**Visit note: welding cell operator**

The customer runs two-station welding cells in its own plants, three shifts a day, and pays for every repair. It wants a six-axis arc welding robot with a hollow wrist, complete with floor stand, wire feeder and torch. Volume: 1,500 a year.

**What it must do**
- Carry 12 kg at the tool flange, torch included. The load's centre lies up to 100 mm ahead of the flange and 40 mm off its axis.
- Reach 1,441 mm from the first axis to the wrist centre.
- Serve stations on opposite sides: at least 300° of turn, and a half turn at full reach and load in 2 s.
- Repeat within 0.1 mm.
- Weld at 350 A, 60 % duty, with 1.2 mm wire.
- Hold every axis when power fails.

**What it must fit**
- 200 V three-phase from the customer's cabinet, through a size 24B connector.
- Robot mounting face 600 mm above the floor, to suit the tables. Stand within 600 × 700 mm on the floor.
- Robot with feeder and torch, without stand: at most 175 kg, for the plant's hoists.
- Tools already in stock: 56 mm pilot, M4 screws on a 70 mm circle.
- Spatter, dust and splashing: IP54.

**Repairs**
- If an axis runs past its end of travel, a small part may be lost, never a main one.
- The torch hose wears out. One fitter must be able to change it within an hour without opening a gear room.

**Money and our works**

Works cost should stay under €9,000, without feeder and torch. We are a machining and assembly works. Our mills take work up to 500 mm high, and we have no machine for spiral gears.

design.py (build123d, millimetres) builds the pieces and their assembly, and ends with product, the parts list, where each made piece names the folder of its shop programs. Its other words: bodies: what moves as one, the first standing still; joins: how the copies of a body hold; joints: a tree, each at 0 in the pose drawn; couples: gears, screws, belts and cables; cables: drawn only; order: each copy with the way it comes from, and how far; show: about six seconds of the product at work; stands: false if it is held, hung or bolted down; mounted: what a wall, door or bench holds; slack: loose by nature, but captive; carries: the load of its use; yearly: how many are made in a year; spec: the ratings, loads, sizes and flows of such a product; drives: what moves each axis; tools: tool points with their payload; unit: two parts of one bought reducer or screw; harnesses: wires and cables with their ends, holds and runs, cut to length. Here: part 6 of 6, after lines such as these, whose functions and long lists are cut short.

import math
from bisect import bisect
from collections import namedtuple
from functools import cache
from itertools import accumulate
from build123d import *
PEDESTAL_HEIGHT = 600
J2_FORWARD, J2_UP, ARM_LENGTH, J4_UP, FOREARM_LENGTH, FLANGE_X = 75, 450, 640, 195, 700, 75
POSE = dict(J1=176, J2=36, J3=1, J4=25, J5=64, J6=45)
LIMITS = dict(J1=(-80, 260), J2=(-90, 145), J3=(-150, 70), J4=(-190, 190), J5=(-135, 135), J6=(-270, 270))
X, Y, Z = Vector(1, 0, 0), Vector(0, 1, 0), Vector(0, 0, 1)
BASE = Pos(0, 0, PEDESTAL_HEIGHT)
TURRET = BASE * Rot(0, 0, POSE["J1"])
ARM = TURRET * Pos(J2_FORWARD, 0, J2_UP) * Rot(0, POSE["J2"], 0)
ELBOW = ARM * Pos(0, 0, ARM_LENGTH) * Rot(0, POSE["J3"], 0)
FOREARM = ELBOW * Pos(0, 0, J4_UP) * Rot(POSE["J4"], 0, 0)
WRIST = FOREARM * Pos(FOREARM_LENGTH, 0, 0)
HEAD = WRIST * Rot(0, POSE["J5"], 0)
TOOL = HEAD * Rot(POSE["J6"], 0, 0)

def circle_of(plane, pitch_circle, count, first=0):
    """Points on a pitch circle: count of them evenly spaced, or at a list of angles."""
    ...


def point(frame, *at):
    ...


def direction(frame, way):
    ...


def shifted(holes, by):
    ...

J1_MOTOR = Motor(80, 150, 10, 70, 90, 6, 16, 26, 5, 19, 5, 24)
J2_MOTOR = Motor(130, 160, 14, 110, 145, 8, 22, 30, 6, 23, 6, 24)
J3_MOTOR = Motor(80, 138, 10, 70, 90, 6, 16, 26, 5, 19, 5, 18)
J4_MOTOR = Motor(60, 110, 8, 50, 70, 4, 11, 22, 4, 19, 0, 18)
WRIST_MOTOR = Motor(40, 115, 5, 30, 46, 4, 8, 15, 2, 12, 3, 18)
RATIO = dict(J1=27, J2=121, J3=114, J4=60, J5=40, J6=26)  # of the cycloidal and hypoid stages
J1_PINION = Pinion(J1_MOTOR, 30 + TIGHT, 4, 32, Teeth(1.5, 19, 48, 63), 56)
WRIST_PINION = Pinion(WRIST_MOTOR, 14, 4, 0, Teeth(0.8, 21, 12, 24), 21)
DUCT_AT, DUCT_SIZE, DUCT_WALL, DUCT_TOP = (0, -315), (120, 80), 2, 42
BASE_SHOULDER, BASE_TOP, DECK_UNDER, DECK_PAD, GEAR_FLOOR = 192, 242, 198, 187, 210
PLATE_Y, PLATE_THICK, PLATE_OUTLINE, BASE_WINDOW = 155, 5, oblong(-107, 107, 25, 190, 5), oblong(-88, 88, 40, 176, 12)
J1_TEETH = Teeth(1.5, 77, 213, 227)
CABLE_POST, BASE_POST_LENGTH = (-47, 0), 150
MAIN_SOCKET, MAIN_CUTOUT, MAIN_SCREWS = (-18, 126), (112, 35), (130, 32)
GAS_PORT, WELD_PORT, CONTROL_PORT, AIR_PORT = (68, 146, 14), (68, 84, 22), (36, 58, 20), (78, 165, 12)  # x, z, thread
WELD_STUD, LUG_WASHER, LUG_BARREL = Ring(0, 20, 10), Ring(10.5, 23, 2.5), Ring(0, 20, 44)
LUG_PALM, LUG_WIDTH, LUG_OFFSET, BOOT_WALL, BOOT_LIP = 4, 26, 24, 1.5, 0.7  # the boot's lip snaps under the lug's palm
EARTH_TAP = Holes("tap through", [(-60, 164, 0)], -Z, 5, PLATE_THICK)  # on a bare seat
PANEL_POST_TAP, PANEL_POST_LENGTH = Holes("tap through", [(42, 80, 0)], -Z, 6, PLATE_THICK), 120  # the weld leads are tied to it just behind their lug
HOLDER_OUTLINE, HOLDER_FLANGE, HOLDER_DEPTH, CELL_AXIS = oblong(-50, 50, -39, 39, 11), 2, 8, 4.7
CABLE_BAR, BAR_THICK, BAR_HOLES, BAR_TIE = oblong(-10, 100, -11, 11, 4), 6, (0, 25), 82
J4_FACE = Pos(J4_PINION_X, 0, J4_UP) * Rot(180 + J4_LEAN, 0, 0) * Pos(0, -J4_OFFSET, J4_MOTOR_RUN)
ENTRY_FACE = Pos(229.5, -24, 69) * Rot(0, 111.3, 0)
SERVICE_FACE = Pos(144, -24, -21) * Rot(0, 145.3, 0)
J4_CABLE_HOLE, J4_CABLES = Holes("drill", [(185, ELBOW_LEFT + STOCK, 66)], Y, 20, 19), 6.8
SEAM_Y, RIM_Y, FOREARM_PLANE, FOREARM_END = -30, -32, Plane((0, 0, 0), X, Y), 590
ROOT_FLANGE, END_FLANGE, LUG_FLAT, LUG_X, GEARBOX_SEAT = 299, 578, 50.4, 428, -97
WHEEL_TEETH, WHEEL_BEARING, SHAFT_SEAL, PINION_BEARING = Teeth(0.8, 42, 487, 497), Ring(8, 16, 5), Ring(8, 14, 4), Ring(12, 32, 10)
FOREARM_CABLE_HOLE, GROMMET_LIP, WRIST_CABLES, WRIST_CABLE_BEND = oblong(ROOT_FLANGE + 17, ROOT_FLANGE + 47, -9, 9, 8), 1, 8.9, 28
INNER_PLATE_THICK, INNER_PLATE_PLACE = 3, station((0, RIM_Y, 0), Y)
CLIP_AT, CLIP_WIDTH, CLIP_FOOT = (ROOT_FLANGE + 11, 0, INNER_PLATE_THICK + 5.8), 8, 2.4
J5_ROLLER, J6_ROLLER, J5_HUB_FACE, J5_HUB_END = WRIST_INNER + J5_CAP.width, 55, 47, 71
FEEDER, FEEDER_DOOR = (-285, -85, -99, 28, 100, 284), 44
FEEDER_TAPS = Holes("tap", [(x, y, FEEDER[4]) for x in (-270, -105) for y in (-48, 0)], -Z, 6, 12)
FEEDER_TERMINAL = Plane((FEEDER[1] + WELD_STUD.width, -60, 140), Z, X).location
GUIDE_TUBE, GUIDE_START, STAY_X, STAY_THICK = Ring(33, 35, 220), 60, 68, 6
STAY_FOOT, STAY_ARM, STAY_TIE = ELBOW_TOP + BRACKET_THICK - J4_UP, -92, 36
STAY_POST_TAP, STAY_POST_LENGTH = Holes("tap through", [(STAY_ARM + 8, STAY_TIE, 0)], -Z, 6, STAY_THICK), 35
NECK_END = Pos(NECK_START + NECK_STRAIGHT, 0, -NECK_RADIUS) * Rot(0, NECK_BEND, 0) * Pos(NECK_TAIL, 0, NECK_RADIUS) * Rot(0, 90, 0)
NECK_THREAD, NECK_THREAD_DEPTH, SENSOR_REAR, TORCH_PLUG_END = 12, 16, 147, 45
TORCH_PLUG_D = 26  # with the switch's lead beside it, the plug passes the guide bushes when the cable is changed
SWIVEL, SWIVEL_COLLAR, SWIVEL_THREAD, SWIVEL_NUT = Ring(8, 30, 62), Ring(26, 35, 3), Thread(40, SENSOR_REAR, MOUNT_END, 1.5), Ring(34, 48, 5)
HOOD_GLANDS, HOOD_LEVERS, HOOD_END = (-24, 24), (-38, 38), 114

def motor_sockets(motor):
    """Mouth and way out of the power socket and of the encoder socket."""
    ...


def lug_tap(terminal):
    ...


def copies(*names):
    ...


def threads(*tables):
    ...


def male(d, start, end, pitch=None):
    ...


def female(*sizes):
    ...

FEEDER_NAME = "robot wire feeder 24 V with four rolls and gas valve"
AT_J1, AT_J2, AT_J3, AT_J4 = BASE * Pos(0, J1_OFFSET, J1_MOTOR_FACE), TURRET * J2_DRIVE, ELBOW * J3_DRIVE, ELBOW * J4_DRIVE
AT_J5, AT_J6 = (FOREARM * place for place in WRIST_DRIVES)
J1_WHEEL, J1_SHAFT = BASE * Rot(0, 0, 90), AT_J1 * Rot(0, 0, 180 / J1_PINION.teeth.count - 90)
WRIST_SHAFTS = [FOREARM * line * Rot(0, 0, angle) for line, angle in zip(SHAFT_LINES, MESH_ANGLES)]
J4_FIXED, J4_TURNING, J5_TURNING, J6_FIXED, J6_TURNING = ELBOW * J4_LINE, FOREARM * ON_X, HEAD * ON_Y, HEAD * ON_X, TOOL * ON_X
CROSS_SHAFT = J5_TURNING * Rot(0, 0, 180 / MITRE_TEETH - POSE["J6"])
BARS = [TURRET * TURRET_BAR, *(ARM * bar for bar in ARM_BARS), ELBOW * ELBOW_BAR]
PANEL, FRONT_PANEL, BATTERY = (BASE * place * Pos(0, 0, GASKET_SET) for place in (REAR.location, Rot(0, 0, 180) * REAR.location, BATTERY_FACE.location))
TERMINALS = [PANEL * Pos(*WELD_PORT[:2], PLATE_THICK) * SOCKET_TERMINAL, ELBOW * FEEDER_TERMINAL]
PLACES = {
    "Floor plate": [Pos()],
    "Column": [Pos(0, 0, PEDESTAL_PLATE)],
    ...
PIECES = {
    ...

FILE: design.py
    "Feeder insulator": {"folder": "feeder_insulator", "material": "phenolic laminate", "finish": "#3a3632 plastic"},
    "Insulating washer": {"bought": "laminate washer 6.4 x 18 x 3", "material": "phenolic laminate", "finish": "#3a3632 plastic", "grams": 1},
    "Feeder washer": {"bought": "ISO7089 M6"},
    "Feeder screw": {"bought": "ISO4762 M6x30", "finish": "blackened steel"},
    "Feeder case": {"bought": FEEDER_NAME, "material": "steel DC01", "finish": "#1c2024 paint", "grams": 5200, "threads": threads(FEEDER_TAPS, lug_tap(FEEDER_TERMINAL))},
    "Feeder door": {"bought": FEEDER_NAME, "material": "steel DC01", "finish": "#0b5cb0 paint", "grams": 400},
    "Feeder window": {"bought": FEEDER_NAME, "material": "PC", "finish": "clear", "grams": 20},
    "Feeder latch": {"bought": FEEDER_NAME, "material": "PA6", "finish": "black plastic", "grams": 8},
    "Feed roll": {"bought": FEEDER_NAME, "material": "steel C45", "finish": "steel", "grams": 90},
    "Feeder outlet": {"bought": FEEDER_NAME, "material": "brass C360", "finish": "brass", "grams": 280, "threads": [female(16, 28, 10, 1.5)]},
    "Torch plug": {"bought": "torch cable plug with power pin M16 x 1.5", "material": "brass C360", "finish": "black plastic", "grams": 200, "threads": [male(16, FEEDER[1] + 28, FEEDER[1] + 12, 1.5)]},
}
BODIES = {
    "base": copies("Floor plate", "Column", "Column cap", "Cable duct", "Pedestal top", "Foot dowel", "Foot diamond dowel", "Base", "Foot bolt", "J1 stator", "J1 brake", "J1 encoder", "J1 motor ring",
        "J1 cup", "J1 motor screw", "J1 pinion bearing outer ring", "J1 cup ring", "J1 cup screw", "Base cable post", "J1 tube seal", "J1 reducer case", "J1 case ring",
        "J1 case screw", "J1 grease nipple", "Stop post", "Connector plate", "Front plate", "Connector plate screw", "Front plate screw", "Main socket",
        "Socket screw", "Main plug", "Gas fitting", "Gas fitting nut", "Weld socket", "Weld socket nut", "Control socket", "Control socket nut", "Air port plug",
        "Air port plug nut", "Earth screw", "Board standoff", "Encoder board", "Board screw", "Battery holder", "Cell", "Battery cover", "Battery screw", "Duct strap",
        "Plate gasket", "Option screw", "Battery gasket", "J1 grease plug", "Pedestal screw", "J1 bearing spring", "Weld lug-1", "Terminal washer-1", "Terminal screw-1", "Terminal boot-1", "Panel cable post"),
    "J1 rotor": copies("J1 rotor", "J1 pinion bearing inner ring", "J1 pinion", "J1 pinion screw"),
    "turret": copies("J1 reducer output", "Cable tube", "Tube ring", "Tube screw", "J1 dowel", "Turret", "J1 grommet", "Turret screw", "Lug screw", "J2 stopper",
        "J2 reducer case", "J2 case ring", "J2 case screw", "J2 grease nipple", "J2 stator", "J2 brake", "J2 encoder", "J2 motor ring", "J2 motor screw",
        "Shoulder shell", "Shell screw", "Lifting eye", "Cable bar-1", "Bar screw-1", "Bar screw-2", "J2 grease plug"),
    "J1 input": copies("J1 reducer input", "J1 gear", "J1 gear screw"),
    "elbow": copies("J3 reducer case", "J3 case ring", "J3 case screw", "J3 grease nipple", "J3 stator", "J3 brake", "J3 encoder", "J3 motor ring", "J3 motor screw",
        "Cable bar-4", "Bar screw-7", "Bar screw-8", "Elbow housing", "J3 motor cover", "J3 cover screw", "J4 bearing outer ring", "J4 shim", "J4 rear cover",
        "J4 cover ring", "Rear cover screw", "J4 seal ring", "J4 front ring", "Seal ring screw", "J4 seal", "J4 grease nipple", "J4 grease plug", "J4 stator", "J4 brake",
        "J4 encoder", "J4 motor ring", "J4 pinion bearing outer ring", "J4 thrust ring", "J4 motor screw", "J4 motor cover", "J4 cover screw", "Elbow side plate",
        "Side plate screw", "Entry plate", "Grommet", "Entry plate screw", "Service plate", "Service plate screw", "Elbow cable post", "Feeder bracket", "Bracket screw",
        "Feeder insulator", "Insulating washer", "Feeder washer", "Feeder screw", "Feeder case", "Feeder door", "Feeder window", "Feeder latch", "Feed roll",
        "Feeder outlet", "Torch plug", "J3 grease plug", "J3 striker pin", "J4 rear seal", "Rear cover dowel", "Rear cover diamond dowel", "J4 pinion shim", "Guide stay", "Guide tube",
        "Guide bush", "J4 grommet", "Weld lug-2", "Terminal washer-2", "Terminal screw-2", "Terminal boot-2", "Stay cable post"),
    "arm": copies("J2 reducer output", "J2 dowel", "J2 output screw", "J3 reducer output", "J3 dowel", "J3 output screw", "Lower arm", "J2 striker",
        "Cable bar-2", "Cable bar-3", "Bar screw-3", "Bar screw-4", "Bar screw-5", "Bar screw-6", "J2 output washer", "J3 output washer", "Arm plug", "Arm cap",
        "J3 stopper", "J3 stop pin"),
    "J2 rotor": copies("J2 reducer input", "J2 rotor", "J2 pinion", "J2 pinion screw"),
    "J3 rotor": copies("J3 reducer input", "J3 rotor", "J3 pinion", "J3 pinion screw"),
    "forearm": copies("J4 shaft", "J4 ring gear", "J4 gear screw", "J4 bearing inner ring", "Forearm", "J4 dowel", "J4 diamond dowel", "Forearm screw", "Forearm cover",
        "Forearm cover screw", "Forearm plate", "Forearm plate screw", "Wrist stator", "Wrist brake", "Wrist encoder", "Wrist motor screw", "Wrist motor plate",
        "Wrist gearbox", "Gearbox dowel", "Gearbox diamond dowel", "Gearbox screw", "Gearbox foot screw", "Wheel bearing outer ring", "Pinion bearing outer ring", "Bearing spacer",
        "Wrist housing", "J5 stop post", "Wrist dowel", "Wrist diamond dowel", "Wrist screw", "Wrist cover", "Wrist cover ring", "Wrist cover screw", "Wrist grease nipple", "J5 cap screw", "J4 ring nut",
        "J4 circlip", "Wrist motor ring", "Gearbox foot dowel", "Gearbox foot diamond dowel", "Gearbox grease plug", "Shaft seal", "Pinion shim", "Flank screw", "Root plug", "J5 bearing outer ring",
        "J5 cap ring", "J5 bearing cap", "J5 seal", "Wrist grease plug", "Forearm grommet", "Cable clip", "Clip screw", "Wheel bearing spring"),

    "J4 rotor": copies("J4 hypoid pinion", "J4 rotor", "J4 pinion bearing inner ring", "J4 pinion nut"),
    "J5 rotor": copies("Wrist rotor-1", "Wrist pinion-1", "Wrist pinion screw-1"),
    "J6 rotor": copies("Wrist rotor-2", "Wrist pinion-2", "Wrist pinion screw-2"),
    "J5 shaft": copies("Spur wheel-1", "Wheel bearing inner ring-1", "Wheel bearing inner ring-2", "Drive shaft-1", "J5 hypoid pinion", "Pinion bearing inner ring-1",
        "Pinion bearing inner ring-2", "Lock nut-1", "Shaft coupling-1", "Inner spacer-1"),
    "J6 shaft": copies("Spur wheel-2", "Wheel bearing inner ring-3", "Wheel bearing inner ring-4", "Drive shaft-2", "J6 hypoid pinion", "Pinion bearing inner ring-3",
        "Pinion bearing inner ring-4", "Lock nut-2", "Shaft coupling-2", "Inner spacer-2"),
    "head": copies("J5 hub", "J5 gear shim", "J5 ring gear", "J5 gear screw", "Cross bearing outer ring", "Wrist head", "Head ring", "Head screw", "Sleeve seal",
        "J6 bearing ring", "J6 cap screw", "J5 bearing inner ring", "J5 gear dowel", "Crossed roller outer ring", "Cap ring", "Bearing cap", "Wrist seal",
        "Head grease plug", "Wrist liner", "Liner screw"),
    "tool": copies("Tool flange", "Mitre ring", "Flange dowel", "Torch insulator", "Insulator screw", "Torch mount", "Mount screw", "Collision sensor",
        "Torch neck", "Neck collar", "Neck liner", "Diffuser", "Contact tip", "Gas nozzle", "Crossed roller inner ring", "J6 ring nut", "Mount dowel", "Sensor dowel",
        "Sensor screw", "Swivel nut", "Neck dowel", "Neck plug", "Neck ring", "Neck insulation", "Neck jacket", "Neck nut", "Nozzle insulator"),
    "cross shaft": copies("Cross bearing inner ring", "Mitre pinion", "Cross shim", "J6 ring gear", "Cross washer", "Cross screw", "Cross spacer"),
    "swivel": copies("Cable swivel", "Swivel ring"),
}


# ---------------------------------------------------------------- wiring
# All supplies come from the controller's cabinet, which is left out, through the main connector:
#   200 V three-phase, one amplifier an axis -> motor cable, pins 1 to 3, earth on the plug's leading earth contact, counted as 6: J1 6 A, J2 10 A, J3 4.5 A, J4 2.6 A, J5 and J6 1.6 A; three times that for seconds
#   24 V brake outputs -> motor cable, pins 4 and 5, 0.3 to 0.8 A each
#   5 V 1 A and six data pairs -> link cable -> encoder board -> one screened cable to each encoder
#   6 V from four cells -> encoder board, through fuse and diode -> pin 5 of each encoder
# The stop buttons open the cabinet's two contactors, which cut the 200 V and drop the brakes.
# The welding source feeds the weld socket (350 A) and the control socket (24 V 5 A: feed motor, gas valve, collision switch); both end at the feeder.
# The torch cable takes current, wire, gas and the collision switch's pair from there through J4, J5 and J6.
# The pair leaves the torch plug by a lead of its own, plugs into the feeder, and goes on with the feeder's wires to the controller's stop input.
MOTORS = dict(  # piece, copy, sizes, place, power plug, encoder plug, mm2, amps, brake amps
    J1=("J1", 1, J1_MOTOR, AT_J1, "M17 6", "M12 8", 1.5, 6, 0.5), J2=("J2", 1, J2_MOTOR, AT_J2, "M17 6", "M12 8", 2.5, 10, 0.8),
    J3=("J3", 1, J3_MOTOR, AT_J3, "M12 power 6", "M8 6", 0.75, 4.5, 0.5), J4=("J4", 1, J4_MOTOR, AT_J4, "M12 power 6", "M8 6", 0.5, 2.6, 0.3),
    J5=("Wrist", 1, WRIST_MOTOR, AT_J5, "M12 power 6", "M8 6", 0.34, 1.6, 0.3), J6=("Wrist", 2, WRIST_MOTOR, AT_J6, "M12 power 6", "M8 6", 0.34, 1.6, 0.3))


def end(on, by, frame, at, out, **more):
    return {"on": on, "by": by, "at": point(frame, at), "out": direction(frame, out), **more}


def hold(frame, at, along, **more):
    return {"at": point(frame, at), "along": direction(frame, Vector(along).normalized()), **more}


def led(frame, *points):
    return [point(frame, p) for p in points]


def weld_end(k):
    """The seven leads are welded into their lug by ultrasound."""
    mouth = Plane((LUG_OFFSET, 0, LUG_BARREL.width))
    return end(f"Weld lug-{k}", "weld", TERMINALS[k - 1], mouth.origin, Z, pins=dict(zip("1234567", led(TERMINALS[k - 1], *circle_of(mouth, 12, 6), mouth.origin))))


def motor_ends():
    ends = {}
    for axis, (name, k, motor, place, *plugs) in MOTORS.items():
        for role, plug, (mouth, out) in zip(("motor", "encoder"), plugs, motor_sockets(motor)):
            ends[f"{axis} {role}"] = end(f"{name} {'stator' if motor is WRIST_MOTOR else 'brake'}-{k}", plug, place, mouth, out, row=direction(place, Y), fitted_in_place=True, keyed=f"marked {axis}")
        ends[f"{axis} board"] = {"board": "Encoder board-1", "ref": axis, "keyed": f"marked {axis}"}
    return ends


def encoder_nets(k):
    return ["+5V", "GND", f"SD{k}P", f"SD{k}N", "VBAT", "SCREEN"]


def motor_wires():
    """Loose fine-stranded wires, which bear the twist in J1 and J4."""
    wires = []
    for k, (axis, (*_, size, amps, brake)) in enumerate(MOTORS.items()):
        cores = [(axis + "U", "brown", amps), (axis + "V", "black", amps), (axis + "W", "grey", amps), (axis + "BK+", "white", brake), (axis + "BK-", "blue", brake), ("PE", "green-yellow", 0)]
        wires += [[net, f"power.{6 * k + pin}", f"{axis} motor.{pin}", f"{0.34 if pin in (4, 5) else size} mm2 PTFE flex {colour}", load] for pin, (net, colour, load) in enumerate(cores, 1)]
    return wires


def encoder_cable(k):
    cores = zip(encoder_nets(k), ("red", "black", "blue", "white", "orange", "grey"), (0.15, 0.15, 0, 0, 0, 0))
    return {"kind": "6x0.12 screened twisted pair robot cable", "d": 4, "from": f"J{k} board", "to": f"J{k} encoder",
            "cores": [[net, str(pin), str(pin), colour, load] for pin, (net, colour, load) in enumerate(cores, 1)]}


def covered(cover, *via):
    return {"via": list(via), "cover": cover}


FEEDER_CORES = [("FEED+", "red", 5), ("FEED-", "black", 5), ("VALVE+", "orange", 0.3), ("VALVE-", "blue", 0.3), ("CRASH1", "brown", 0.02), ("CRASH2", "white", 0.02)]
JACKET, TRUNK = "grey sleeve 48", 50  # the padded spatter jacket, and its outside
BASE_TIE = DECK_PAD - BASE_POST_LENGTH + 15
ARM_HARNESS = {
    "name": "Arm", "after": "Cable bar-4",
    "ends": {
        **motor_ends(),
        "power": end("Main socket-1", "spring", PANEL, (MAIN_SOCKET[0] + 14, MAIN_SOCKET[1], -9), -Z,
                     pins={str(k + 1): point(PANEL, MAIN_SOCKET[0] + 1.5 + 5 * (k // 6), MAIN_SOCKET[1] - 12.5 + 5 * (k % 6), -9) for k in range(36)}),
        "weld in": weld_end(1), "gas in": end("Gas fitting-1", "fitting", PANEL, (*GAS_PORT[:2], -13), -Z),
        "control in": end("Control socket-1", "solder", PANEL, (*CONTROL_PORT[:2], -9), -Z),
        "weld out": weld_end(2), "gas out": end("Feeder case-1", "fitting", ELBOW, (FEEDER[1], -70, 200), X),
        "control out": end("Feeder case-1", "M23 12", ELBOW, (FEEDER[1], -60, 258), X, fitted_in_place=True)},
    "holds": {
        "panel": hold(PANEL, Vector(PANEL_POST_TAP.at[0]) + (11, -13, 10 - PANEL_POST_LENGTH), (-0.2, -0.1, -1), tie="Panel cable post-1"),
        "base": hold(BASE, (CABLE_POST[0] + 21, CABLE_POST[1] - 2, BASE_TIE), Z, tie="Base cable post-1"),
        "turret": hold(BARS[0], (BAR_TIE, -10 - TRUNK / 2, BAR_THICK / 2), (0.45, -0.1, -1), tie="Cable bar-1"),
        "arm low": hold(BARS[1], (BAR_TIE, 0, BAR_THICK + TRUNK / 2), -X, tie="Cable bar-2"),
        "arm high": hold(BARS[2], (BAR_TIE, 0, BAR_THICK + TRUNK / 2), X, tie="Cable bar-3"),
        "elbow": hold(BARS[3], (BAR_TIE, 0, BAR_THICK + TRUNK / 2), X, tie="Cable bar-4"),
        "feeder fork": hold(ELBOW, (STAY_X - STAY_POST_LENGTH + 12, STAY_ARM - 19, J4_UP + STAY_TIE), (-1, 0.2, -0.2), tie="Stay cable post-1"),
        "elbow fork": hold(ELBOW * ENTRY_FACE, (0, 0, -8), -Z, body="elbow"),
        "J4 fork": hold(ELBOW, shifted(J4_CABLE_HOLE, 3)[0], Y, body="elbow"),
        "J4 rear": hold(ELBOW, (80, -GUIDE_TUBE.d / 2 - 7.5, J4_UP), X, tie="Guide tube-1"),
        "forearm": hold(FOREARM * INNER_PLATE_PLACE, CLIP_AT, X, by="Cable clip-1", after="Clip screw-1"),
        "wrist fork": hold(FOREARM * INNER_PLATE_PLACE * Pos(CLIP_AT) * Pos(CLIP_WIDTH / 2, 0, -WRIST_CABLE_BEND) * Rot(0, 60, 0), (0, 0, WRIST_CABLE_BEND), X, body="forearm")},
    "runs": [
        covered("braid", "power", 255, *led(BASE, (-6, -90, 95), (-14, -45, 22)), "base"),
        *([f"{axis} board", 205, "base"] for axis in MOTORS),
        covered("sleeve", "weld in", 50, "panel"), covered("sleeve", "panel", 165, *led(BASE, (40, 0, 40), (0, 5, 15)), "base"),
        ["gas in", 152, *led(BASE, (66, -95, 118)), "panel"], covered("braid", "control in", 133, *led(BASE, (38, -90, 32)), "panel"),
        ["base", 235, *led(BASE, (20, -5, 150), (55, 20, 155)), "J1 encoder"], covered("braid", "base", 290, *led(BASE, (25, -15, 150), (85, 30, 165), (75, 78, 150)), "J1 motor"),
        # Through J1 the conductors lie loose in a smooth PU sleeve, and each twists by itself over the 340 mm that lie along the axis. The sleeve is potted at the turret's tie.
        covered("grey sleeve 26", "base", 530, *led(BASE, (-2, 0, 200), (0, 0, 340)), *led(TURRET, (-8, 14, 388), (-42, 48, 408), (-84, 40, 390), (-103, 0, 378)), "turret"),
        ["turret", 240, *led(TURRET, (-90, 15, 400), (-40, 0, 455)), "J2 encoder"], covered("sleeve", "turret", 200, *led(TURRET, (-90, 5, 400), (-40, -8, 430)), "J2 motor"),
        covered(JACKET, "turret", 600, *led(TURRET, (-125, -130, 355), (-50, -225, 360), (55, -240, 440)), *led(ARM, (-66, -232, 96)), "arm low"),
        covered(JACKET, "arm low", 226, "arm high"),
        covered(JACKET, "arm high", 472, *led(ARM, (-50, -225, 620)), *led(ELBOW, (60, -215, 60)), "elbow"),
        covered("grey sleeve 38", "elbow", 258, *led(ELBOW, (195, -175, 205), (140, -145, 243)), "feeder fork"),
        covered("sleeve", "feeder fork", 120, "weld out"), ["feeder fork", 148, "gas out"], covered("braid", "feeder fork", 95, "control out"),
        covered("grey sleeve 16", "elbow", 340, *led(ELBOW, (225, -165, 160), (248, -125, 100), (262, -85, 55), (274, -50, 42), (264, -27, 54)), "elbow fork"),
        *(covered("sleeve", "elbow fork", 270, *led(ELBOW, (165, -28, 55), (110, -20, -3), (85, 15, 0), (70, 45, z)), f"J3 {role}") for role, z in (("motor", 4), ("encoder", -10))),
        covered("sleeve", "elbow fork", 60, "J4 fork"),
        *(covered("sleeve", "J4 fork", length, *led(ELBOW * J4_FACE, (x, 60, 9)), f"J4 {role}") for role, x, length in (("motor", 4, 85), ("encoder", -6, 90))),
        covered("conduit 10", "feeder fork", 157, *led(ELBOW, (15, -70, 208), (35, -32, 196)), "J4 rear"),
        covered("sleeve", "J4 rear", 273, *led(ELBOW, (120, -24, J4_UP)), *led(FOREARM, (280, -24, 0)), "forearm"), covered("sleeve", "forearm", 33.5, "wrist fork"),
        *(covered("sleeve", "wrist fork", length, plug) for plug, length in {"J5 motor": 70, "J5 encoder": 85, "J6 motor": 75, "J6 encoder": 78}.items())],
    "wires": [*motor_wires(), *(["WELD", f"weld in.{pin}", f"weld out.{pin}", "16 mm2 PTFE flex black", 39] for pin in range(1, 8)),  # 350 A at 60 % duty
              *([net, f"control in.{pin}", f"control out.{pin}", f"0.75 mm2 PTFE flex {colour}", load] for pin, (net, colour, load) in enumerate(FEEDER_CORES, 1))],
    "cables": [*map(encoder_cable, range(1, 7)), {"kind": "torsion PU hose 6x4", "d": 6, "from": "gas in", "to": "gas out"}]}
TORCH_HARNESS = {
    "name": "Torch", "after": "Torch mount-1",
    "ends": {name: end(on, "weld", place, (0, 0, z), out, after=on, pins=dict(zip("12345678", led(place, *circle_of(Plane.XY.offset(z), 17, 8)))))
             for name, on, place, z, out in (("feeder", "Torch plug-1", J4_FIXED, TORCH_PLUG_END, Z), ("torch", "Cable swivel-1", J6_TURNING, SENSOR_REAR, -Z))},
    # The leads lie loose in the guide tube. Their thick spatter hose begins in the bush at its mouth, which grips it.
    "holds": {"bush": hold(J4_FIXED, (0, 0, GUIDE_START + GUIDE_TUBE.width + 2), Z, by="Guide bush-2")},
    "runs": [covered("sleeve", "feeder", 240, "bush"),
             covered("sleeve 30", "bush", 585, *led(FOREARM, (380, 0, 0), (480, 4, 18), (590, 12, 50), (655, 8, 44)), *led(HEAD, (10, 0, 3), (75, 0, 0)), "torch")],
    "wires": [*(["WELD", f"feeder.{pin}", f"torch.{pin}", "10 mm2 silicone flex black", 45] for pin in range(1, 7)),
              *([net, f"feeder.{pin}", f"torch.{pin}", "0.25 mm2 PTFE flex white", 0.02] for pin, net in ((7, "CRASH1"), (8, "CRASH2")))],
    "cables": [{"kind": kind, "d": 5, "from": "feeder", "to": "torch"} for kind in ("torsion gas hose 5x3.5", "torsion wire liner hose")]}
SWITCH_HARNESS = {
    "name": "Collision switch", "after": "Torch mount-1",
    "ends": {"plug": end("Torch plug-1", "lead", ELBOW, (-20, 0, J4_UP + TORCH_PLUG_D / 2), Z), "feeder": end("Feeder case-1", "M8 4", ELBOW, (FEEDER[1], 0, 255), X)},
    "runs": [["plug", 70, "feeder"]],
    "cables": [{"kind": "2x0.25 PUR cable", "d": 4, "from": "plug", "to": "feeder",
                "cores": [[net, str(pin), str(pin), colour, load] for pin, (net, colour, load) in enumerate(FEEDER_CORES[-2:], 1)]}]}
LINK_NETS = ["+5V", "GND", *(f"SD{k}{pole}" for k in range(1, 7) for pole in "PN"), "VBAT", "SCREEN"]
PANEL_HARNESSES = [
    {"name": "Link", "after": "Encoder board-1",
     "ends": {"socket": end("Main socket-1", "spring", PANEL, (MAIN_SOCKET[0] - 30, MAIN_SOCKET[1], -9), -Z,
                            pins={str(k + 41): point(PANEL, MAIN_SOCKET[0] - 37.5 + 5 * (k // 4), MAIN_SOCKET[1] - 7.5 + 5 * (k % 4), -9) for k in range(16)}),
              "board": {"board": "Encoder board-1", "ref": "J7"}},
     "runs": [{"via": ["socket", 95, "board"], "cover": "twisted"}],
     "wires": [[net, f"socket.{pin + 40}", f"board.{pin}", f"AWG24 {('red', 'black')[pin - 1] if pin < 3 else ('white', 'blue')[pin % 2]}", 0.9 if pin < 3 else 0] for pin, net in enumerate(LINK_NETS, 1)]},
    {"name": "Earth", "after": "Earth screw-1",
     "ends": {"socket": end("Main socket-1", "spring", PANEL, (MAIN_SOCKET[0] - 10, MAIN_SOCKET[1] + 12, -9), -Z), "stud": end("Earth screw-1", "ring M5", PANEL, EARTH_TAP.at[0], X)},
     "runs": [["socket", 62, "stud"]], "wires": [["PE", "socket.1", "stud.1", "2.5 mm2 green-yellow"]]},
    {"name": "Battery", "after": "Battery holder-1",
     "ends": {"holder": end("Battery holder-1", "lead", BATTERY, (0, 0, -HOLDER_DEPTH), -Z), "board": {"board": "Encoder board-1", "ref": "J8"}},
     "runs": [["holder", 160, "board"]], "wires": [["CELLS", "holder.1", "board.1", "AWG24 red", 0.01], ["GND", "holder.2", "board.2", "AWG24 black", 0.01]]}]
SUPPLY_HARNESSES = [
    {"name": name, "ends": {"robot": end(on, by, PANEL, at, Z), "duct": {"by": "open", "at": point(BASE, x, DUCT_AT[1] + y, -150), "out": Z}},
     "runs": [{"via": ["robot", length, *led(BASE, (x, DUCT_AT[1] + y, DUCT_TOP + 10)), "duct"], **cover}], "cables": [{"kind": kind, "d": d, "from": "robot", "to": "duct"}]}
    for name, on, by, at, (x, y), kind, d, length, cover in [
        *((name, "Main plug-1", "lead", (MAIN_SOCKET[0] + u, MAIN_SOCKET[1], PLATE_THICK + HOOD_END), (MAIN_SOCKET[0] + u, -22), "robot connection cable", 18, 330, {}) for name, u in zip(("Power in", "Signals in"), HOOD_GLANDS)),
        ("Gas in", "Gas fitting-1", "fitting", (*GAS_PORT[:2], PLATE_THICK + 30), (42, 0), "PU hose 10x7", 10, 362, {"cover": "blue sleeve"})]]
HARNESSES = [ARM_HARNESS, TORCH_HARNESS, SWITCH_HARNESS, *PANEL_HARNESSES, *SUPPLY_HARNESSES]


# ---------------------------------------------------------------- order of assembly
def put(frame, way, travel, *names):
    return {"put": copies(*names), "from": direction(frame, way), "travel": travel}


def slide_in(frame, ways, *names):
    return {"put": copies(*names), "path": [direction(frame, way) for way in ways]}


def drive_in(name, travel=45, only=slice(None)):
    """One step for each direction from which screws or pins of this name come."""
    steps = {}
    for copy, place in list(zip(copies(name), PLACES[name]))[only]:
        way = direction(place, Z)
        steps.setdefault(tuple(round(v, 3) for v in way), {"put": [], "from": way, "travel": travel})["put"].append(copy)
    return list(steps.values())


def group(name, first, *steps):
    return {"group": name, "steps": [{"put": copies(*first)}, *steps]}


def motor_parts(name, k=1):
    return [f"{name} {part}-{k}" for part in ("stator", "rotor", "brake", "encoder")]


def reducer_parts(axis):
    return [f"{axis} reducer {part}" for part in ("case", "output", "input")]


def rings(name, k=1):
    return [f"{name} outer ring-{k}", f"{name} inner ring-{k}"]


def main_drive(axis, at):
    """Reducer from one side of the wall, motor with its pinion from the other. The dowel is pressed in on the bench, with the back of the reducer's output on an anvil."""
    return [group(f"{axis} reducer", reducer_parts(axis), *drive_in(f"{axis} dowel"), put(at, -Z, 20, f"{axis} case ring"), *drive_in(f"{axis} grease nipple"), *drive_in(f"{axis} grease plug")),
            put(at, Z, 70, f"@{axis} reducer"), *drive_in(f"{axis} case screw", 60),
            group(f"{axis} motor", motor_parts(axis), put(at, Z, 40, f"{axis} motor ring"), put(at, Z, 40, f"{axis} pinion"), *drive_in(f"{axis} pinion screw", 60)),
            put(at, -Z, 220, f"@{axis} motor"), *drive_in(f"{axis} motor screw", 190)]


def bolt_lug(k):
    return [put(TERMINALS[k - 1], Z, 60, f"{name}-{k}") for name in ("Weld lug", "Terminal washer", "Terminal screw", "Terminal boot")]


def hypoid_pinion_group(k):
    return group(f"J{4 + k} pinion", [f"J{4 + k} hypoid pinion"], put(FOREARM, -X, 90, *rings("Pinion bearing", 2 * k - 1)), put(FOREARM, -X, 90, f"Inner spacer-{k}", f"Bearing spacer-{k}"),
                 put(FOREARM, -X, 50, *rings("Pinion bearing", 2 * k)), put(FOREARM, -X, 40, f"Lock nut-{k}"))


BASE_ORDER = group(
    "base", ["Base"],
    group("J1 motor", motor_parts("J1"), put(BASE, Z, 40, "J1 motor ring"), put(BASE, Z, 40, "J1 cup"), *drive_in("J1 motor screw", 170), put(BASE, Z, 30, "J1 bearing spring"),
          group("J1 pinion", ["J1 pinion"], put(BASE, -Z, 40, *rings("J1 pinion bearing"))), put(BASE, Z, 40, "@J1 pinion"), *drive_in("J1 pinion screw", 60), put(BASE, Z, 60, "J1 cup ring")),
    put(BASE, -Z, 240, "@J1 motor"), *drive_in("J1 cup screw", 210), *drive_in("Base cable post", 210), put(BASE, Z, 50, "J1 tube seal"),
    group("J1 reducer", reducer_parts("J1"), put(BASE, -Z, 30, "J1 case ring"), put(BASE, -Z, 20, "J1 gear"), *drive_in("J1 gear screw"), *drive_in("J1 grease nipple"), *drive_in("J1 grease plug")),
    put(BASE, Z, 50, "@J1 reducer"), *drive_in("J1 case screw", 70),
    group("cable tube", ["Cable tube"], put(BASE, -Z, 100, "Tube ring")), put(BASE, Z, 110, "@cable tube"), *drive_in("Tube screw"), *drive_in("J1 dowel"))
ELBOW_ORDER = group(
    "elbow", ["Elbow housing"], *main_drive("J3", AT_J3),
    put(ELBOW, X, 30, "J4 shim"), put(ELBOW, X, 50, *rings("J4 bearing", 2)),
    group("J4 shaft", ["J4 shaft"], put(ELBOW, X, 120, "J4 ring gear"), *drive_in("J4 gear screw", 80)), put(ELBOW, -X, 200, "@J4 shaft"), put(ELBOW, X, 40, "J4 circlip"),
    *drive_in("Rear cover dowel"), *drive_in("Rear cover diamond dowel"), group("J4 rear cover", ["J4 rear cover"], put(ELBOW, X, 30, "J4 cover ring"), *drive_in("J4 grease nipple")),
    put(ELBOW, -X, 60, "@J4 rear cover"), *drive_in("Rear cover screw"), put(ELBOW, -X, 50, *rings("J4 bearing", 1)), put(ELBOW, -X, 40, "J4 ring nut"), put(ELBOW, -X, 20, "J4 rear seal"),
    put(ELBOW, X, 30, "J4 front ring"), group("J4 seal ring", ["J4 seal ring"], put(ELBOW, X, 20, "J4 seal")), put(ELBOW, X, 40, "@J4 seal ring"), *drive_in("Seal ring screw"),
    *drive_in("J4 dowel"), *drive_in("J4 diamond dowel"),
    group("J4 motor", motor_parts("J4"), put(AT_J4, Z, 40, "J4 motor ring"), put(AT_J4, Z, 40, "J4 hypoid pinion"), put(AT_J4, Z, 50, "J4 thrust ring"), put(AT_J4, Z, 50, "J4 pinion shim-1"),
          put(AT_J4, Z, 50, *rings("J4 pinion bearing")), put(AT_J4, Z, 40, "J4 pinion nut")),
    put(AT_J4, -Z, 40, "J4 pinion shim-2"), put(AT_J4, -Z, 60, "@J4 motor"), *drive_in("J4 motor screw", 130), *drive_in("J4 grease plug"), *drive_in("J3 striker pin"),
    group("cable entry", ["Entry plate"], put(ELBOW * ENTRY_FACE, Z, 20, "Grommet")), put(ELBOW * ENTRY_FACE, Z, 60, "@cable entry"), *drive_in("Entry plate screw"), *drive_in("J4 grommet", 20))
HEAD_ORDER = group(
    "wrist head", ["Wrist head"], put(HEAD, X, 40, "Sleeve seal"), put(HEAD, -Y, 10, "Head ring-1"), put(HEAD, X, 10, "Head ring-2"),
    group("tool flange", ["Tool flange"], *drive_in("Flange dowel"), group("J6 cap", ["Bearing cap"], put(HEAD, -X, 20, "Wrist seal")), put(HEAD, -X, 60, "@J6 cap"),
          put(HEAD, -X, 50, *rings("Crossed roller")), put(HEAD, -X, 40, "J6 ring nut"), put(HEAD, -X, 50, "Cap ring"), put(HEAD, -X, 50, "J6 bearing ring"),
          put(HEAD, -X, 40, "Mitre ring")),
    put(HEAD, X, 40, "@tool flange"), *drive_in("J6 cap screw"), *drive_in("Head grease plug"))
WRIST_ORDER = group(
    "wrist", ["Wrist housing"], *drive_in("J5 stop post", 20), put(WRIST, Y, 30, *rings("J5 bearing")), put(WRIST, Y, 20, "J5 cap ring"),
    group("J5 cap", ["J5 bearing cap"], put(WRIST, -Y, 20, "J5 seal")), put(WRIST, Y, 20, "@J5 cap"), *drive_in("J5 cap screw"),
    group("J5 hub", ["J5 hub"], *drive_in("J5 gear dowel"), put(WRIST, Y, 20, *rings("Cross bearing", 1)), put(WRIST, Y, 20, "Cross shim-1"), put(WRIST, Y, 50, "Mitre pinion"),
          put(WRIST, -Y, 40, "Cross spacer"), put(WRIST, -Y, 40, *rings("Cross bearing", 2))),
    put(WRIST, Y, 50, "@J5 hub"), put(WRIST, -Y, 50, "J5 gear shim"), put(WRIST, -Y, 50, "J5 ring gear"), *drive_in("J5 gear screw"),
    put(WRIST, -Y, 40, "Cross shim-2"), put(WRIST, -Y, 40, "J6 ring gear"), put(WRIST, -Y, 30, "Cross washer"), *drive_in("Cross screw"),
    put(WRIST, -X, 70, "Pinion shim-1", "Pinion shim-2"), hypoid_pinion_group(1), put(WRIST, -X, 110, "@J5 pinion"), hypoid_pinion_group(2), put(WRIST, -X, 110, "@J6 pinion"),
    put(WRIST, -X, 40, "Pinion shim-3", "Pinion shim-4"),
    group("wrist cover", ["Wrist cover"], put(WRIST, Y, 20, "Wrist cover ring"), *drive_in("Wrist grease nipple"), *drive_in("Wrist grease plug")),
    put(WRIST, -Y, 20, "@wrist cover"), *drive_in("Wrist cover screw"),
    HEAD_ORDER, put(WRIST, Y, 40, "@wrist head"), *drive_in("Head screw"), put(HEAD, -X, 50, "Wrist liner"), *drive_in("Liner screw"),
    *drive_in("Wrist dowel"), *drive_in("Wrist diamond dowel"))
FOREARM_ORDER = group(
    "forearm", ["Forearm"], *drive_in("Flank screw", 60), *drive_in("Root plug"),
    WRIST_ORDER, put(FOREARM, X, 40, "@wrist"), slide_in(FOREARM, [X * -25, Y * 160], "Wrist screw"), slide_in(FOREARM, [X * -13, Y * 160], "Shaft coupling"))
GEARBOX_ORDER = group(
    "wrist drive", ["Wrist gearbox"], *(put(FOREARM, -X, 30, *rings("Wheel bearing", k)) for k in (2, 4)),
    *(step for k in (1, 2) for step in (group(f"J{4 + k} wheel", [f"Drive shaft-{k}"], put(FOREARM, -X, 30, f"Spur wheel-{k}")), put(FOREARM, -X, 80, f"@J{4 + k} wheel"))),
    put(FOREARM, X, 60, "Shaft seal"), *drive_in("Gearbox grease plug"),
    *(put(FOREARM, -X, 20, *rings("Wheel bearing", k)) for k in (1, 3)), put(FOREARM, -X, 20, "Gearbox dowel"), *drive_in("Gearbox diamond dowel", 20),
    group("motor plate", ["Wrist motor plate"], put(FOREARM, X, 20, "Wheel bearing spring")), put(FOREARM, -X, 20, "@motor plate"), *drive_in("Gearbox screw"),
    *(step for k in (1, 2) for step in (
        group(f"J{4 + k} motor", motor_parts("Wrist", k), *(put(FOREARM, X, 30, f"Wrist {name}-{k}") for name in ("motor ring", "pinion", "pinion screw"))), put(FOREARM, -X, 150, f"@J{4 + k} motor"))),
    *drive_in("Wrist motor screw", 130))
ORDER = [
    {"put": copies("Floor plate")}, put(BASE, Z, 30, "Column"), put(BASE, Z, 30, "Column cap"), put(BASE, Z, 30, "Cable duct"), {"put": copies("Duct strap"), "in_place": "tied"},
    put(BASE, Z, 30, "Pedestal top"), *drive_in("Pedestal screw"), *drive_in("Foot dowel"), *drive_in("Foot diamond dowel"),
    BASE_ORDER, put(BASE, Z, 60, "@base"), *drive_in("Foot bolt"), put(BASE, Z, 70, "Stop post"),
    group("turret", ["Turret"], put(BASE, -Z, 60, "J1 grommet"), *drive_in("Lug screw"), *drive_in("Lifting eye")), put(BASE, Z, 50, "@turret"), *drive_in("Turret screw", 290),
    *drive_in("J2 stopper", 20), put(TURRET, Y, 30, "Cable bar-1"), *drive_in("Bar screw", only=slice(2)), *main_drive("J2", AT_J2),
    group("lower arm", ["Lower arm"], *drive_in("J2 striker", 70), put(ARM, -Y, 20, "Cable bar-2", "Cable bar-3"), *drive_in("Bar screw", only=slice(2, 6)),
          *drive_in("J3 stop pin"), put(ARM, Y, 30, "J3 stopper"), *drive_in("Arm plug"), put(ARM, Y, 30, "Arm cap")),
    put(ARM, -Y, 80, "@lower arm"), *drive_in("J2 output washer", 110), *drive_in("J2 output screw", 120),
    ELBOW_ORDER, put(ARM, Y, 40, "@elbow"), *drive_in("J3 output washer", 90), *drive_in("J3 output screw", 100),
    FOREARM_ORDER, put(FOREARM, X, 30, "@forearm"), *drive_in("Forearm screw"),
    GEARBOX_ORDER, slide_in(FOREARM, [X * -12, Y * 180], "@wrist drive"), *drive_in("Gearbox foot dowel", 90), *drive_in("Gearbox foot diamond dowel", 90), *drive_in("Gearbox foot screw", 90),
    group("feeder bracket", ["Feeder bracket"], put(ELBOW, Z, 20, "Guide stay"), put(ELBOW, Z, 20, "Guide tube"), *drive_in("Guide bush", 20), *drive_in("Stay cable post")),
    put(ELBOW, -X, 210, "@feeder bracket"), *drive_in("Bracket screw"), put(ELBOW, Z, 20, "Feeder insulator"),
    group("feeder", ["Feeder case", "Feeder door", "Feeder window", "Feeder latch", "Feed roll", "Feeder outlet"], *drive_in("Torch plug")),
    put(ELBOW, Z, 60, "@feeder"), put(ELBOW, -Z, 25, "Insulating washer"), put(ELBOW, -Z, 25, "Feeder washer"), *drive_in("Feeder screw", 30), *bolt_lug(2),
    *drive_in("Elbow cable post"), put(ELBOW, -Y, 20, "Cable bar-4"), *drive_in("Bar screw", only=slice(6, 8)),
    put(ELBOW, -Y, 15, "Elbow side plate"), *drive_in("Side plate screw", 15), put(ELBOW * SERVICE_FACE, Z, 30, "Service plate"), *drive_in("Service plate screw"),
    group("forearm plate", ["Forearm plate"], put(FOREARM, Y, 10, "Forearm grommet")),
    {**slide_in(FOREARM, [(12, 3, 0), Y * 100], "@forearm plate"), "turn": {"at": point(FOREARM, ROOT_FLANGE, RIM_Y + INNER_PLATE_THICK, 0), "axis": direction(FOREARM, Z), "angle": 12}},
    *drive_in("Forearm plate screw"), put(FOREARM, Y, 30, "Cable clip"), *drive_in("Clip screw"),
    put(TOOL, X, 20, "Torch insulator"), *drive_in("Insulator screw"), *drive_in("Mount dowel"), put(TOOL, X, 20, "Torch mount"), *drive_in("Mount screw", 100),
    group("torch body", ["Collision sensor"], group("power pin", ["Cable swivel"], put(TOOL, X, 30, "Swivel ring")), put(TOOL, -X, 70, "@power pin"), put(TOOL, -X, 20, "Swivel nut"), *drive_in("Neck dowel")),
    *drive_in("Sensor dowel"), put(TOOL, X, 30, "@torch body"), *drive_in("Sensor screw"),
    group("neck", ["Neck jacket"], put(TOOL, -X, 90, "Neck collar"), put(TOOL, -X, 50, "Neck nut"), {"put": copies("Neck insulation"), "in_place": "threaded"},
          group("current tube", ["Torch neck"], put(TOOL, -X, 40, "Neck plug")), put(TOOL, -X, 370, "@current tube"),
          put(TOOL, -X, 20, "Neck ring"), {"put": copies("Neck liner"), "in_place": "threaded"}),
    put(TOOL, X, 150, "@neck"),
    *drive_in("Nozzle insulator"), *drive_in("Diffuser"), *drive_in("Contact tip"), *drive_in("Gas nozzle", 70),
    put(BASE, -X, 40, "Battery gasket-1"), put(BASE, -X, 60, "Battery holder"), put(BASE, -X, 60, "Cell"), put(BASE, -X, 40, "Battery gasket-2"), put(BASE, -X, 50, "Battery cover"), *drive_in("Battery screw"),
    group("connector plate", ["Connector plate"], put(BASE, -Y, 20, "Board standoff"), put(BASE, -Y, 30, "Main socket", "Main plug"), put(BASE, -Y, 30, "Gas fitting", "Weld socket", "Control socket", "Air port plug"),
          *drive_in("Socket screw"), put(BASE, Y, 30, "Gas fitting nut", "Weld socket nut", "Control socket nut", "Air port plug nut"), *drive_in("Earth screw"), *bolt_lug(1),
          put(BASE, Y, 30, "Encoder board"), *drive_in("Board screw"), *drive_in("Option screw"), *drive_in("Panel cable post")),
    put(BASE, -Y, 30, "Plate gasket-1"), slide_in(BASE, [Y * -70, Z * 20, Y * -60], "@connector plate"), *drive_in("Connector plate screw"),
    put(BASE, Y, 30, "Plate gasket-2"), put(BASE, Y, 30, "Front plate"), *drive_in("Front plate screw"),
    put(TURRET, Y, 220, "Shoulder shell"), *drive_in("Shell screw"), put(ELBOW, Y, 130, "J3 motor cover"), *drive_in("J3 cover screw"),
    put(AT_J4, -Z, 140, "J4 motor cover"), *drive_in("J4 cover screw"), put(FOREARM, Y, 100, "Forearm cover"), *drive_in("Forearm cover screw")]

# ---------------------------------------------------------------- joins, joints and drives
BEARING_SEATS = [  # bearing, its number, housing (none where the outer ring floats), shaft
    ("J1 pinion bearing", 1, None, "J1 pinion-1"), ("J4 bearing", 1, "J4 rear cover-1", "J4 shaft-1"), ("J4 bearing", 2, "Elbow housing-1", "J4 shaft-1"),
    ("J4 pinion bearing", 1, "Elbow housing-1", "J4 hypoid pinion-1"), ("J5 bearing", 1, "Wrist housing-1", "J5 hub-1"), ("Crossed roller", 1, "J6 bearing ring-1", "Tool flange-1"),
    *(("Cross bearing", k, "J5 hub-1", "Mitre pinion-1") for k in (1, 2)),
    *(("Wheel bearing", k, None if k % 2 else "Wrist gearbox-1", f"Drive shaft-{(k + 1) // 2}") for k in range(1, 5)),
    *(("Pinion bearing", k, "Wrist housing-1", f"J{(k + 9) // 2} hypoid pinion-1") for k in range(1, 5))]
PRESSED = {"J1 tube seal": "Base", "J4 rear seal": "J4 rear cover", "J4 seal": "J4 seal ring", "Shaft seal": "Wrist gearbox", "J5 seal": "J5 bearing cap", "Wrist seal": "Bearing cap",
           "Sleeve seal": "Wrist head", "Foot dowel": "Pedestal top", "J1 dowel": "J1 reducer output", "J2 dowel": "J2 reducer output", "J3 dowel": "J3 reducer output", "J4 dowel": "J4 shaft",
           "Rear cover dowel": "Elbow housing", "Gearbox dowel": "Wrist gearbox", "Gearbox foot dowel": "Forearm", "Wrist dowel": "Wrist housing", "J5 gear dowel": "J5 hub",
           "Flange dowel": "Tool flange", "Mount dowel": "Torch insulator", "Sensor dowel": "Torch mount", "Neck dowel": "Collision sensor",
           "Board standoff": "Connector plate", "J1 grommet": "Turret", "Arm cap": "Lower arm", "Stop post": "Base", "J5 stop post": "Wrist housing", "J2 striker": "Lower arm", "J3 stop pin": "Lower arm", "J3 striker pin": "Elbow housing",
           "J3 stopper": "J3 stop pin-1", "J4 hypoid pinion": "J4 rotor", "Spur wheel-1": "Drive shaft-1", "Spur wheel-2": "Drive shaft-2",
           "J6 ring gear": "Mitre pinion", "Mitre ring": "Tool flange", "J4 grommet": "Elbow housing",
           "Foot diamond dowel": "Pedestal top", "Rear cover diamond dowel": "Elbow housing", "J4 diamond dowel": "J4 shaft", "Gearbox diamond dowel": "Wrist gearbox",
           "Gearbox foot diamond dowel": "Forearm", "Wrist diamond dowel": "Wrist housing"}
# Screws in metal, set screws and ring nuts go in with medium threadlocker, grease nipples and plugs with thread sealant,
# and the faces of the wrist gearbox, the elbow's plates and the forearm plate, its rear edge too, get flange sealant; none is listed as a join
JOINS = [
    ["Column-1", "Floor plate-1", "weld"], ["Column cap-1", "Column-1", "weld"], ["Cable duct-1", "Floor plate-1", "weld"],  # MAG fillets
    ["Guide stay-1", "Feeder bracket-1", "weld"], ["Guide tube-1", "Guide stay-1", "weld"], ["Pedestal top-1", "Column cap-1", "glue"],
    ["Feeder window-1", "Feeder door-1", "glue"], ["Neck collar-1", "Neck jacket-1", "glue"], ["Neck plug-1", "Torch neck-1", "solder"],
    *([strap, "Cable duct-1", "tie"] for strap in copies("Duct strap")), *([bush, "Guide tube-1", "glue"] for bush in copies("Guide bush")),
    *([f"Terminal boot-{k}", f"Weld lug-{k}", "snap"] for k in (1, 2)),
    *([f"Shaft coupling-{k}", shaft, "clamp"] for k in (1, 2) for shaft in (f"Drive shaft-{k}", f"J{4 + k} hypoid pinion-1")),
    *([copy, copies(seat)[0], "press"] for name, seat in PRESSED.items() for copy in copies(name)),
    *([ring, seat, "press"] for name, k, *both in BEARING_SEATS for ring, seat in zip(rings(name, k), both) if seat)]
LINKS = [("base", BASE, Z), ("turret", TURRET, Z), ("arm", ARM, Y), ("elbow", ELBOW, Y), ("forearm", FOREARM, X), ("head", HEAD, Y), ("tool", TOOL, X)]
AXIS_BEARINGS = dict(J1=263, J2=-75, J3=-66, J4=190, J5=-64, J6=59)  # along each axis
INNER_HINGES = [("J1 input", "base", J1_WHEEL * Pos(0, 0, 260)), ("J1 rotor", "base", AT_J1), ("J2 rotor", "turret", AT_J2), ("J3 rotor", "elbow", AT_J3), ("J4 rotor", "elbow", AT_J4),
                ("J5 shaft", "forearm", WRIST_SHAFTS[0] * Pos(0, 0, FOREARM_END)), ("J6 shaft", "forearm", WRIST_SHAFTS[1] * Pos(0, 0, FOREARM_END)),
                ("J5 rotor", "forearm", AT_J5), ("J6 rotor", "forearm", AT_J6), ("cross shaft", "head", CROSS_SHAFT * Pos(0, 0, J5_ROLLER))]
WRIST_SPUR = WHEEL_TEETH.count / WRIST_PINION.teeth.count
GEARING = [  # follower, driver, ratio, follower's copy, driver's copy, bought as one unit
    ("J1 input", "J1", -RATIO["J1"], "J1 reducer input-1", "J1 reducer output-1", True), ("J1 rotor", "J1 input", -J1_TEETH.count / J1_PINION.teeth.count, "J1 pinion-1", "J1 gear-1", False),
    ("J2 rotor", "J2", RATIO["J2"], "J2 reducer input-1", "J2 reducer output-1", True), ("J3 rotor", "J3", -RATIO["J3"], "J3 reducer input-1", "J3 reducer output-1", True),
    ("J4 rotor", "J4", RATIO["J4"], "J4 hypoid pinion-1", "J4 ring gear-1", True),
    ("J5 shaft", "J5", RATIO["J5"], "J5 hypoid pinion-1", "J5 ring gear-1", True), ("J5 rotor", "J5 shaft", -WRIST_SPUR, "Wrist pinion-1", "Spur wheel-1", False),
    ("cross shaft", "J6", -1, "Mitre pinion-1", "Mitre ring-1", False), ("J6 shaft", "cross shaft", RATIO["J6"], "J6 hypoid pinion-1", "J6 ring gear-1", True),
    ("J6 rotor", "J6 shaft", -WRIST_SPUR, "Wrist pinion-2", "Spur wheel-2", False)]
# Motor torque x ratio x efficiency (cycloidal 0.85, hypoid 0.7 to 0.75), or what the gearing and its bearings take if that is less: rated, peak, degrees a second.
# The mitre pair passes J6's moment on to J5's drive, so a tool's two moments together may be 28 N m without end, and 38 N m on the brake.
# J2's rated torque is what it holds and welds with; at its full speed it runs for a second at a time.
RATINGS = dict(J1=(295, 885, 260), J2=(690, 1250, 240), J3=(232, 600, 260), J4=(53, 110, 430), J5=(28, 84, 450), J6=(18, 45, 720))
# The welding wire's conduit hangs free: its bow swings with the feeder, and its tail passes behind the base. It ends on the floor, without its drum
WIRE_CONDUIT = [("elbow", (136, 20, 1187), (0.35, -0.2, -0.9)), ("base", (130, -450, 430), (0.2, -0.65, -0.7)), ("base", (400, -900, 8 - PEDESTAL_HEIGHT), (0.35, -0.6, -0.7))]

product = {
    "name": "Six-axis hollow-wrist arc welding robot, 12 kg, 1441 mm",
    "yearly": 1500,
    "pieces": PIECES,
    "bodies": BODIES,
    "joins": JOINS,
    "joints": [
        *({"name": axis, "type": "hinge", "on": parent[0], "moves": link, "at": point(frame, way * AXIS_BEARINGS[axis]), "axis": direction(frame, way),
           "range": [limit - POSE[axis] for limit in LIMITS[axis]]} for axis, parent, (link, frame, way) in zip(POSE, LINKS, LINKS[1:])),
        *({"name": name, "type": "hinge", "on": on, "moves": name, "at": place.position, "axis": direction(place, Z)} for name, on, place in INNER_HINGES),
        {"name": "swivel", "type": "hinge", "on": "tool", "moves": "swivel", "at": point(TOOL, SENSOR_REAR + SWIVEL.width / 2, 0, 0), "axis": direction(TOOL, X), "slack": True}],
    "couples": [{"follows": follows, "drive": drive, "ratio": ratio, "between": [a, b], **({"unit": True} if unit else {})} for follows, drive, ratio, a, b, unit in GEARING],
    "drives": [{"joint": axis, "by": motor_parts(*MOTORS[axis][:2])[:2], "rated": rated, "peak": peak, "speed": speed, "brake": True, **({"with": "J5"} if axis == "J6" else {})}
               for axis, (rated, peak, speed) in RATINGS.items()],
    "tools": [{"on": "Tool flange-1", "at": point(TOOL, FLANGE_X, 0, 0), "payload_kg": 12}],
    "carries": [{"on": ["Tool flange-1"], "newtons": 118}],
    "harnesses": HARNESSES,
    "cables": [{"d": 12, "finish": "black rubber", "through": [
        ["elbow", point(ELBOW, FEEDER[0] - 36, 0, J4_UP), direction(ELBOW, -X)],
        *([body, point(BASE, at), Vector(way).normalized()] for body, at, way in WIRE_CONDUIT)]}],
    "order": ORDER,
    "show": [
        {"move": dict(J2=-25, J3=5, J4=-25, J5=10, J6=-45), "seconds": 1},
        {"move": dict(J1=-172, J2=-30, J3=20, J4=-25, J5=-5, J6=-45), "seconds": 1.6},
        {"move": dict(J1=-172, J2=-19, J3=31, J4=-40, J5=-20, J6=40), "seconds": 0.8},
        {"move": dict(J1=-188, J2=-17, J3=28, J4=-10, J5=-18, J6=-60), "seconds": 1.6, "steady": True},
        {"move": dict(J1=-90, J2=-35, J3=10, J4=-25, J5=10, J6=-45), "seconds": 1},
        {"move": dict(J1=0, J2=0, J3=0, J4=0, J5=0, J6=0), "seconds": 1.2}],
    "stands": False,
    "mounted": ["Floor plate-1"],
    # 145 kg for the arm; 127 kg of pedestal and 10 kg of feeder and torch are estimates.
    # IP54: the gear rooms have O-rings and lip seals, the plates gaskets or sealant, the cable ways membrane grommets, and motors and plugs outside are sealed themselves.
    "spec": {"grams": 145000 + 127000 + 10000, "volts": 200, "ip": 54, "mates": [["Tool flange-1", "PCD 70"]],
             "flows": [{"of": "shielding gas", "bar": 0.2, "in": point(TOOL, SENSOR_REAR + 3, 3, 0), "out": point(TOOL * NECK_END, 6.5, 0, 52), "bore": 1.5}]},
}
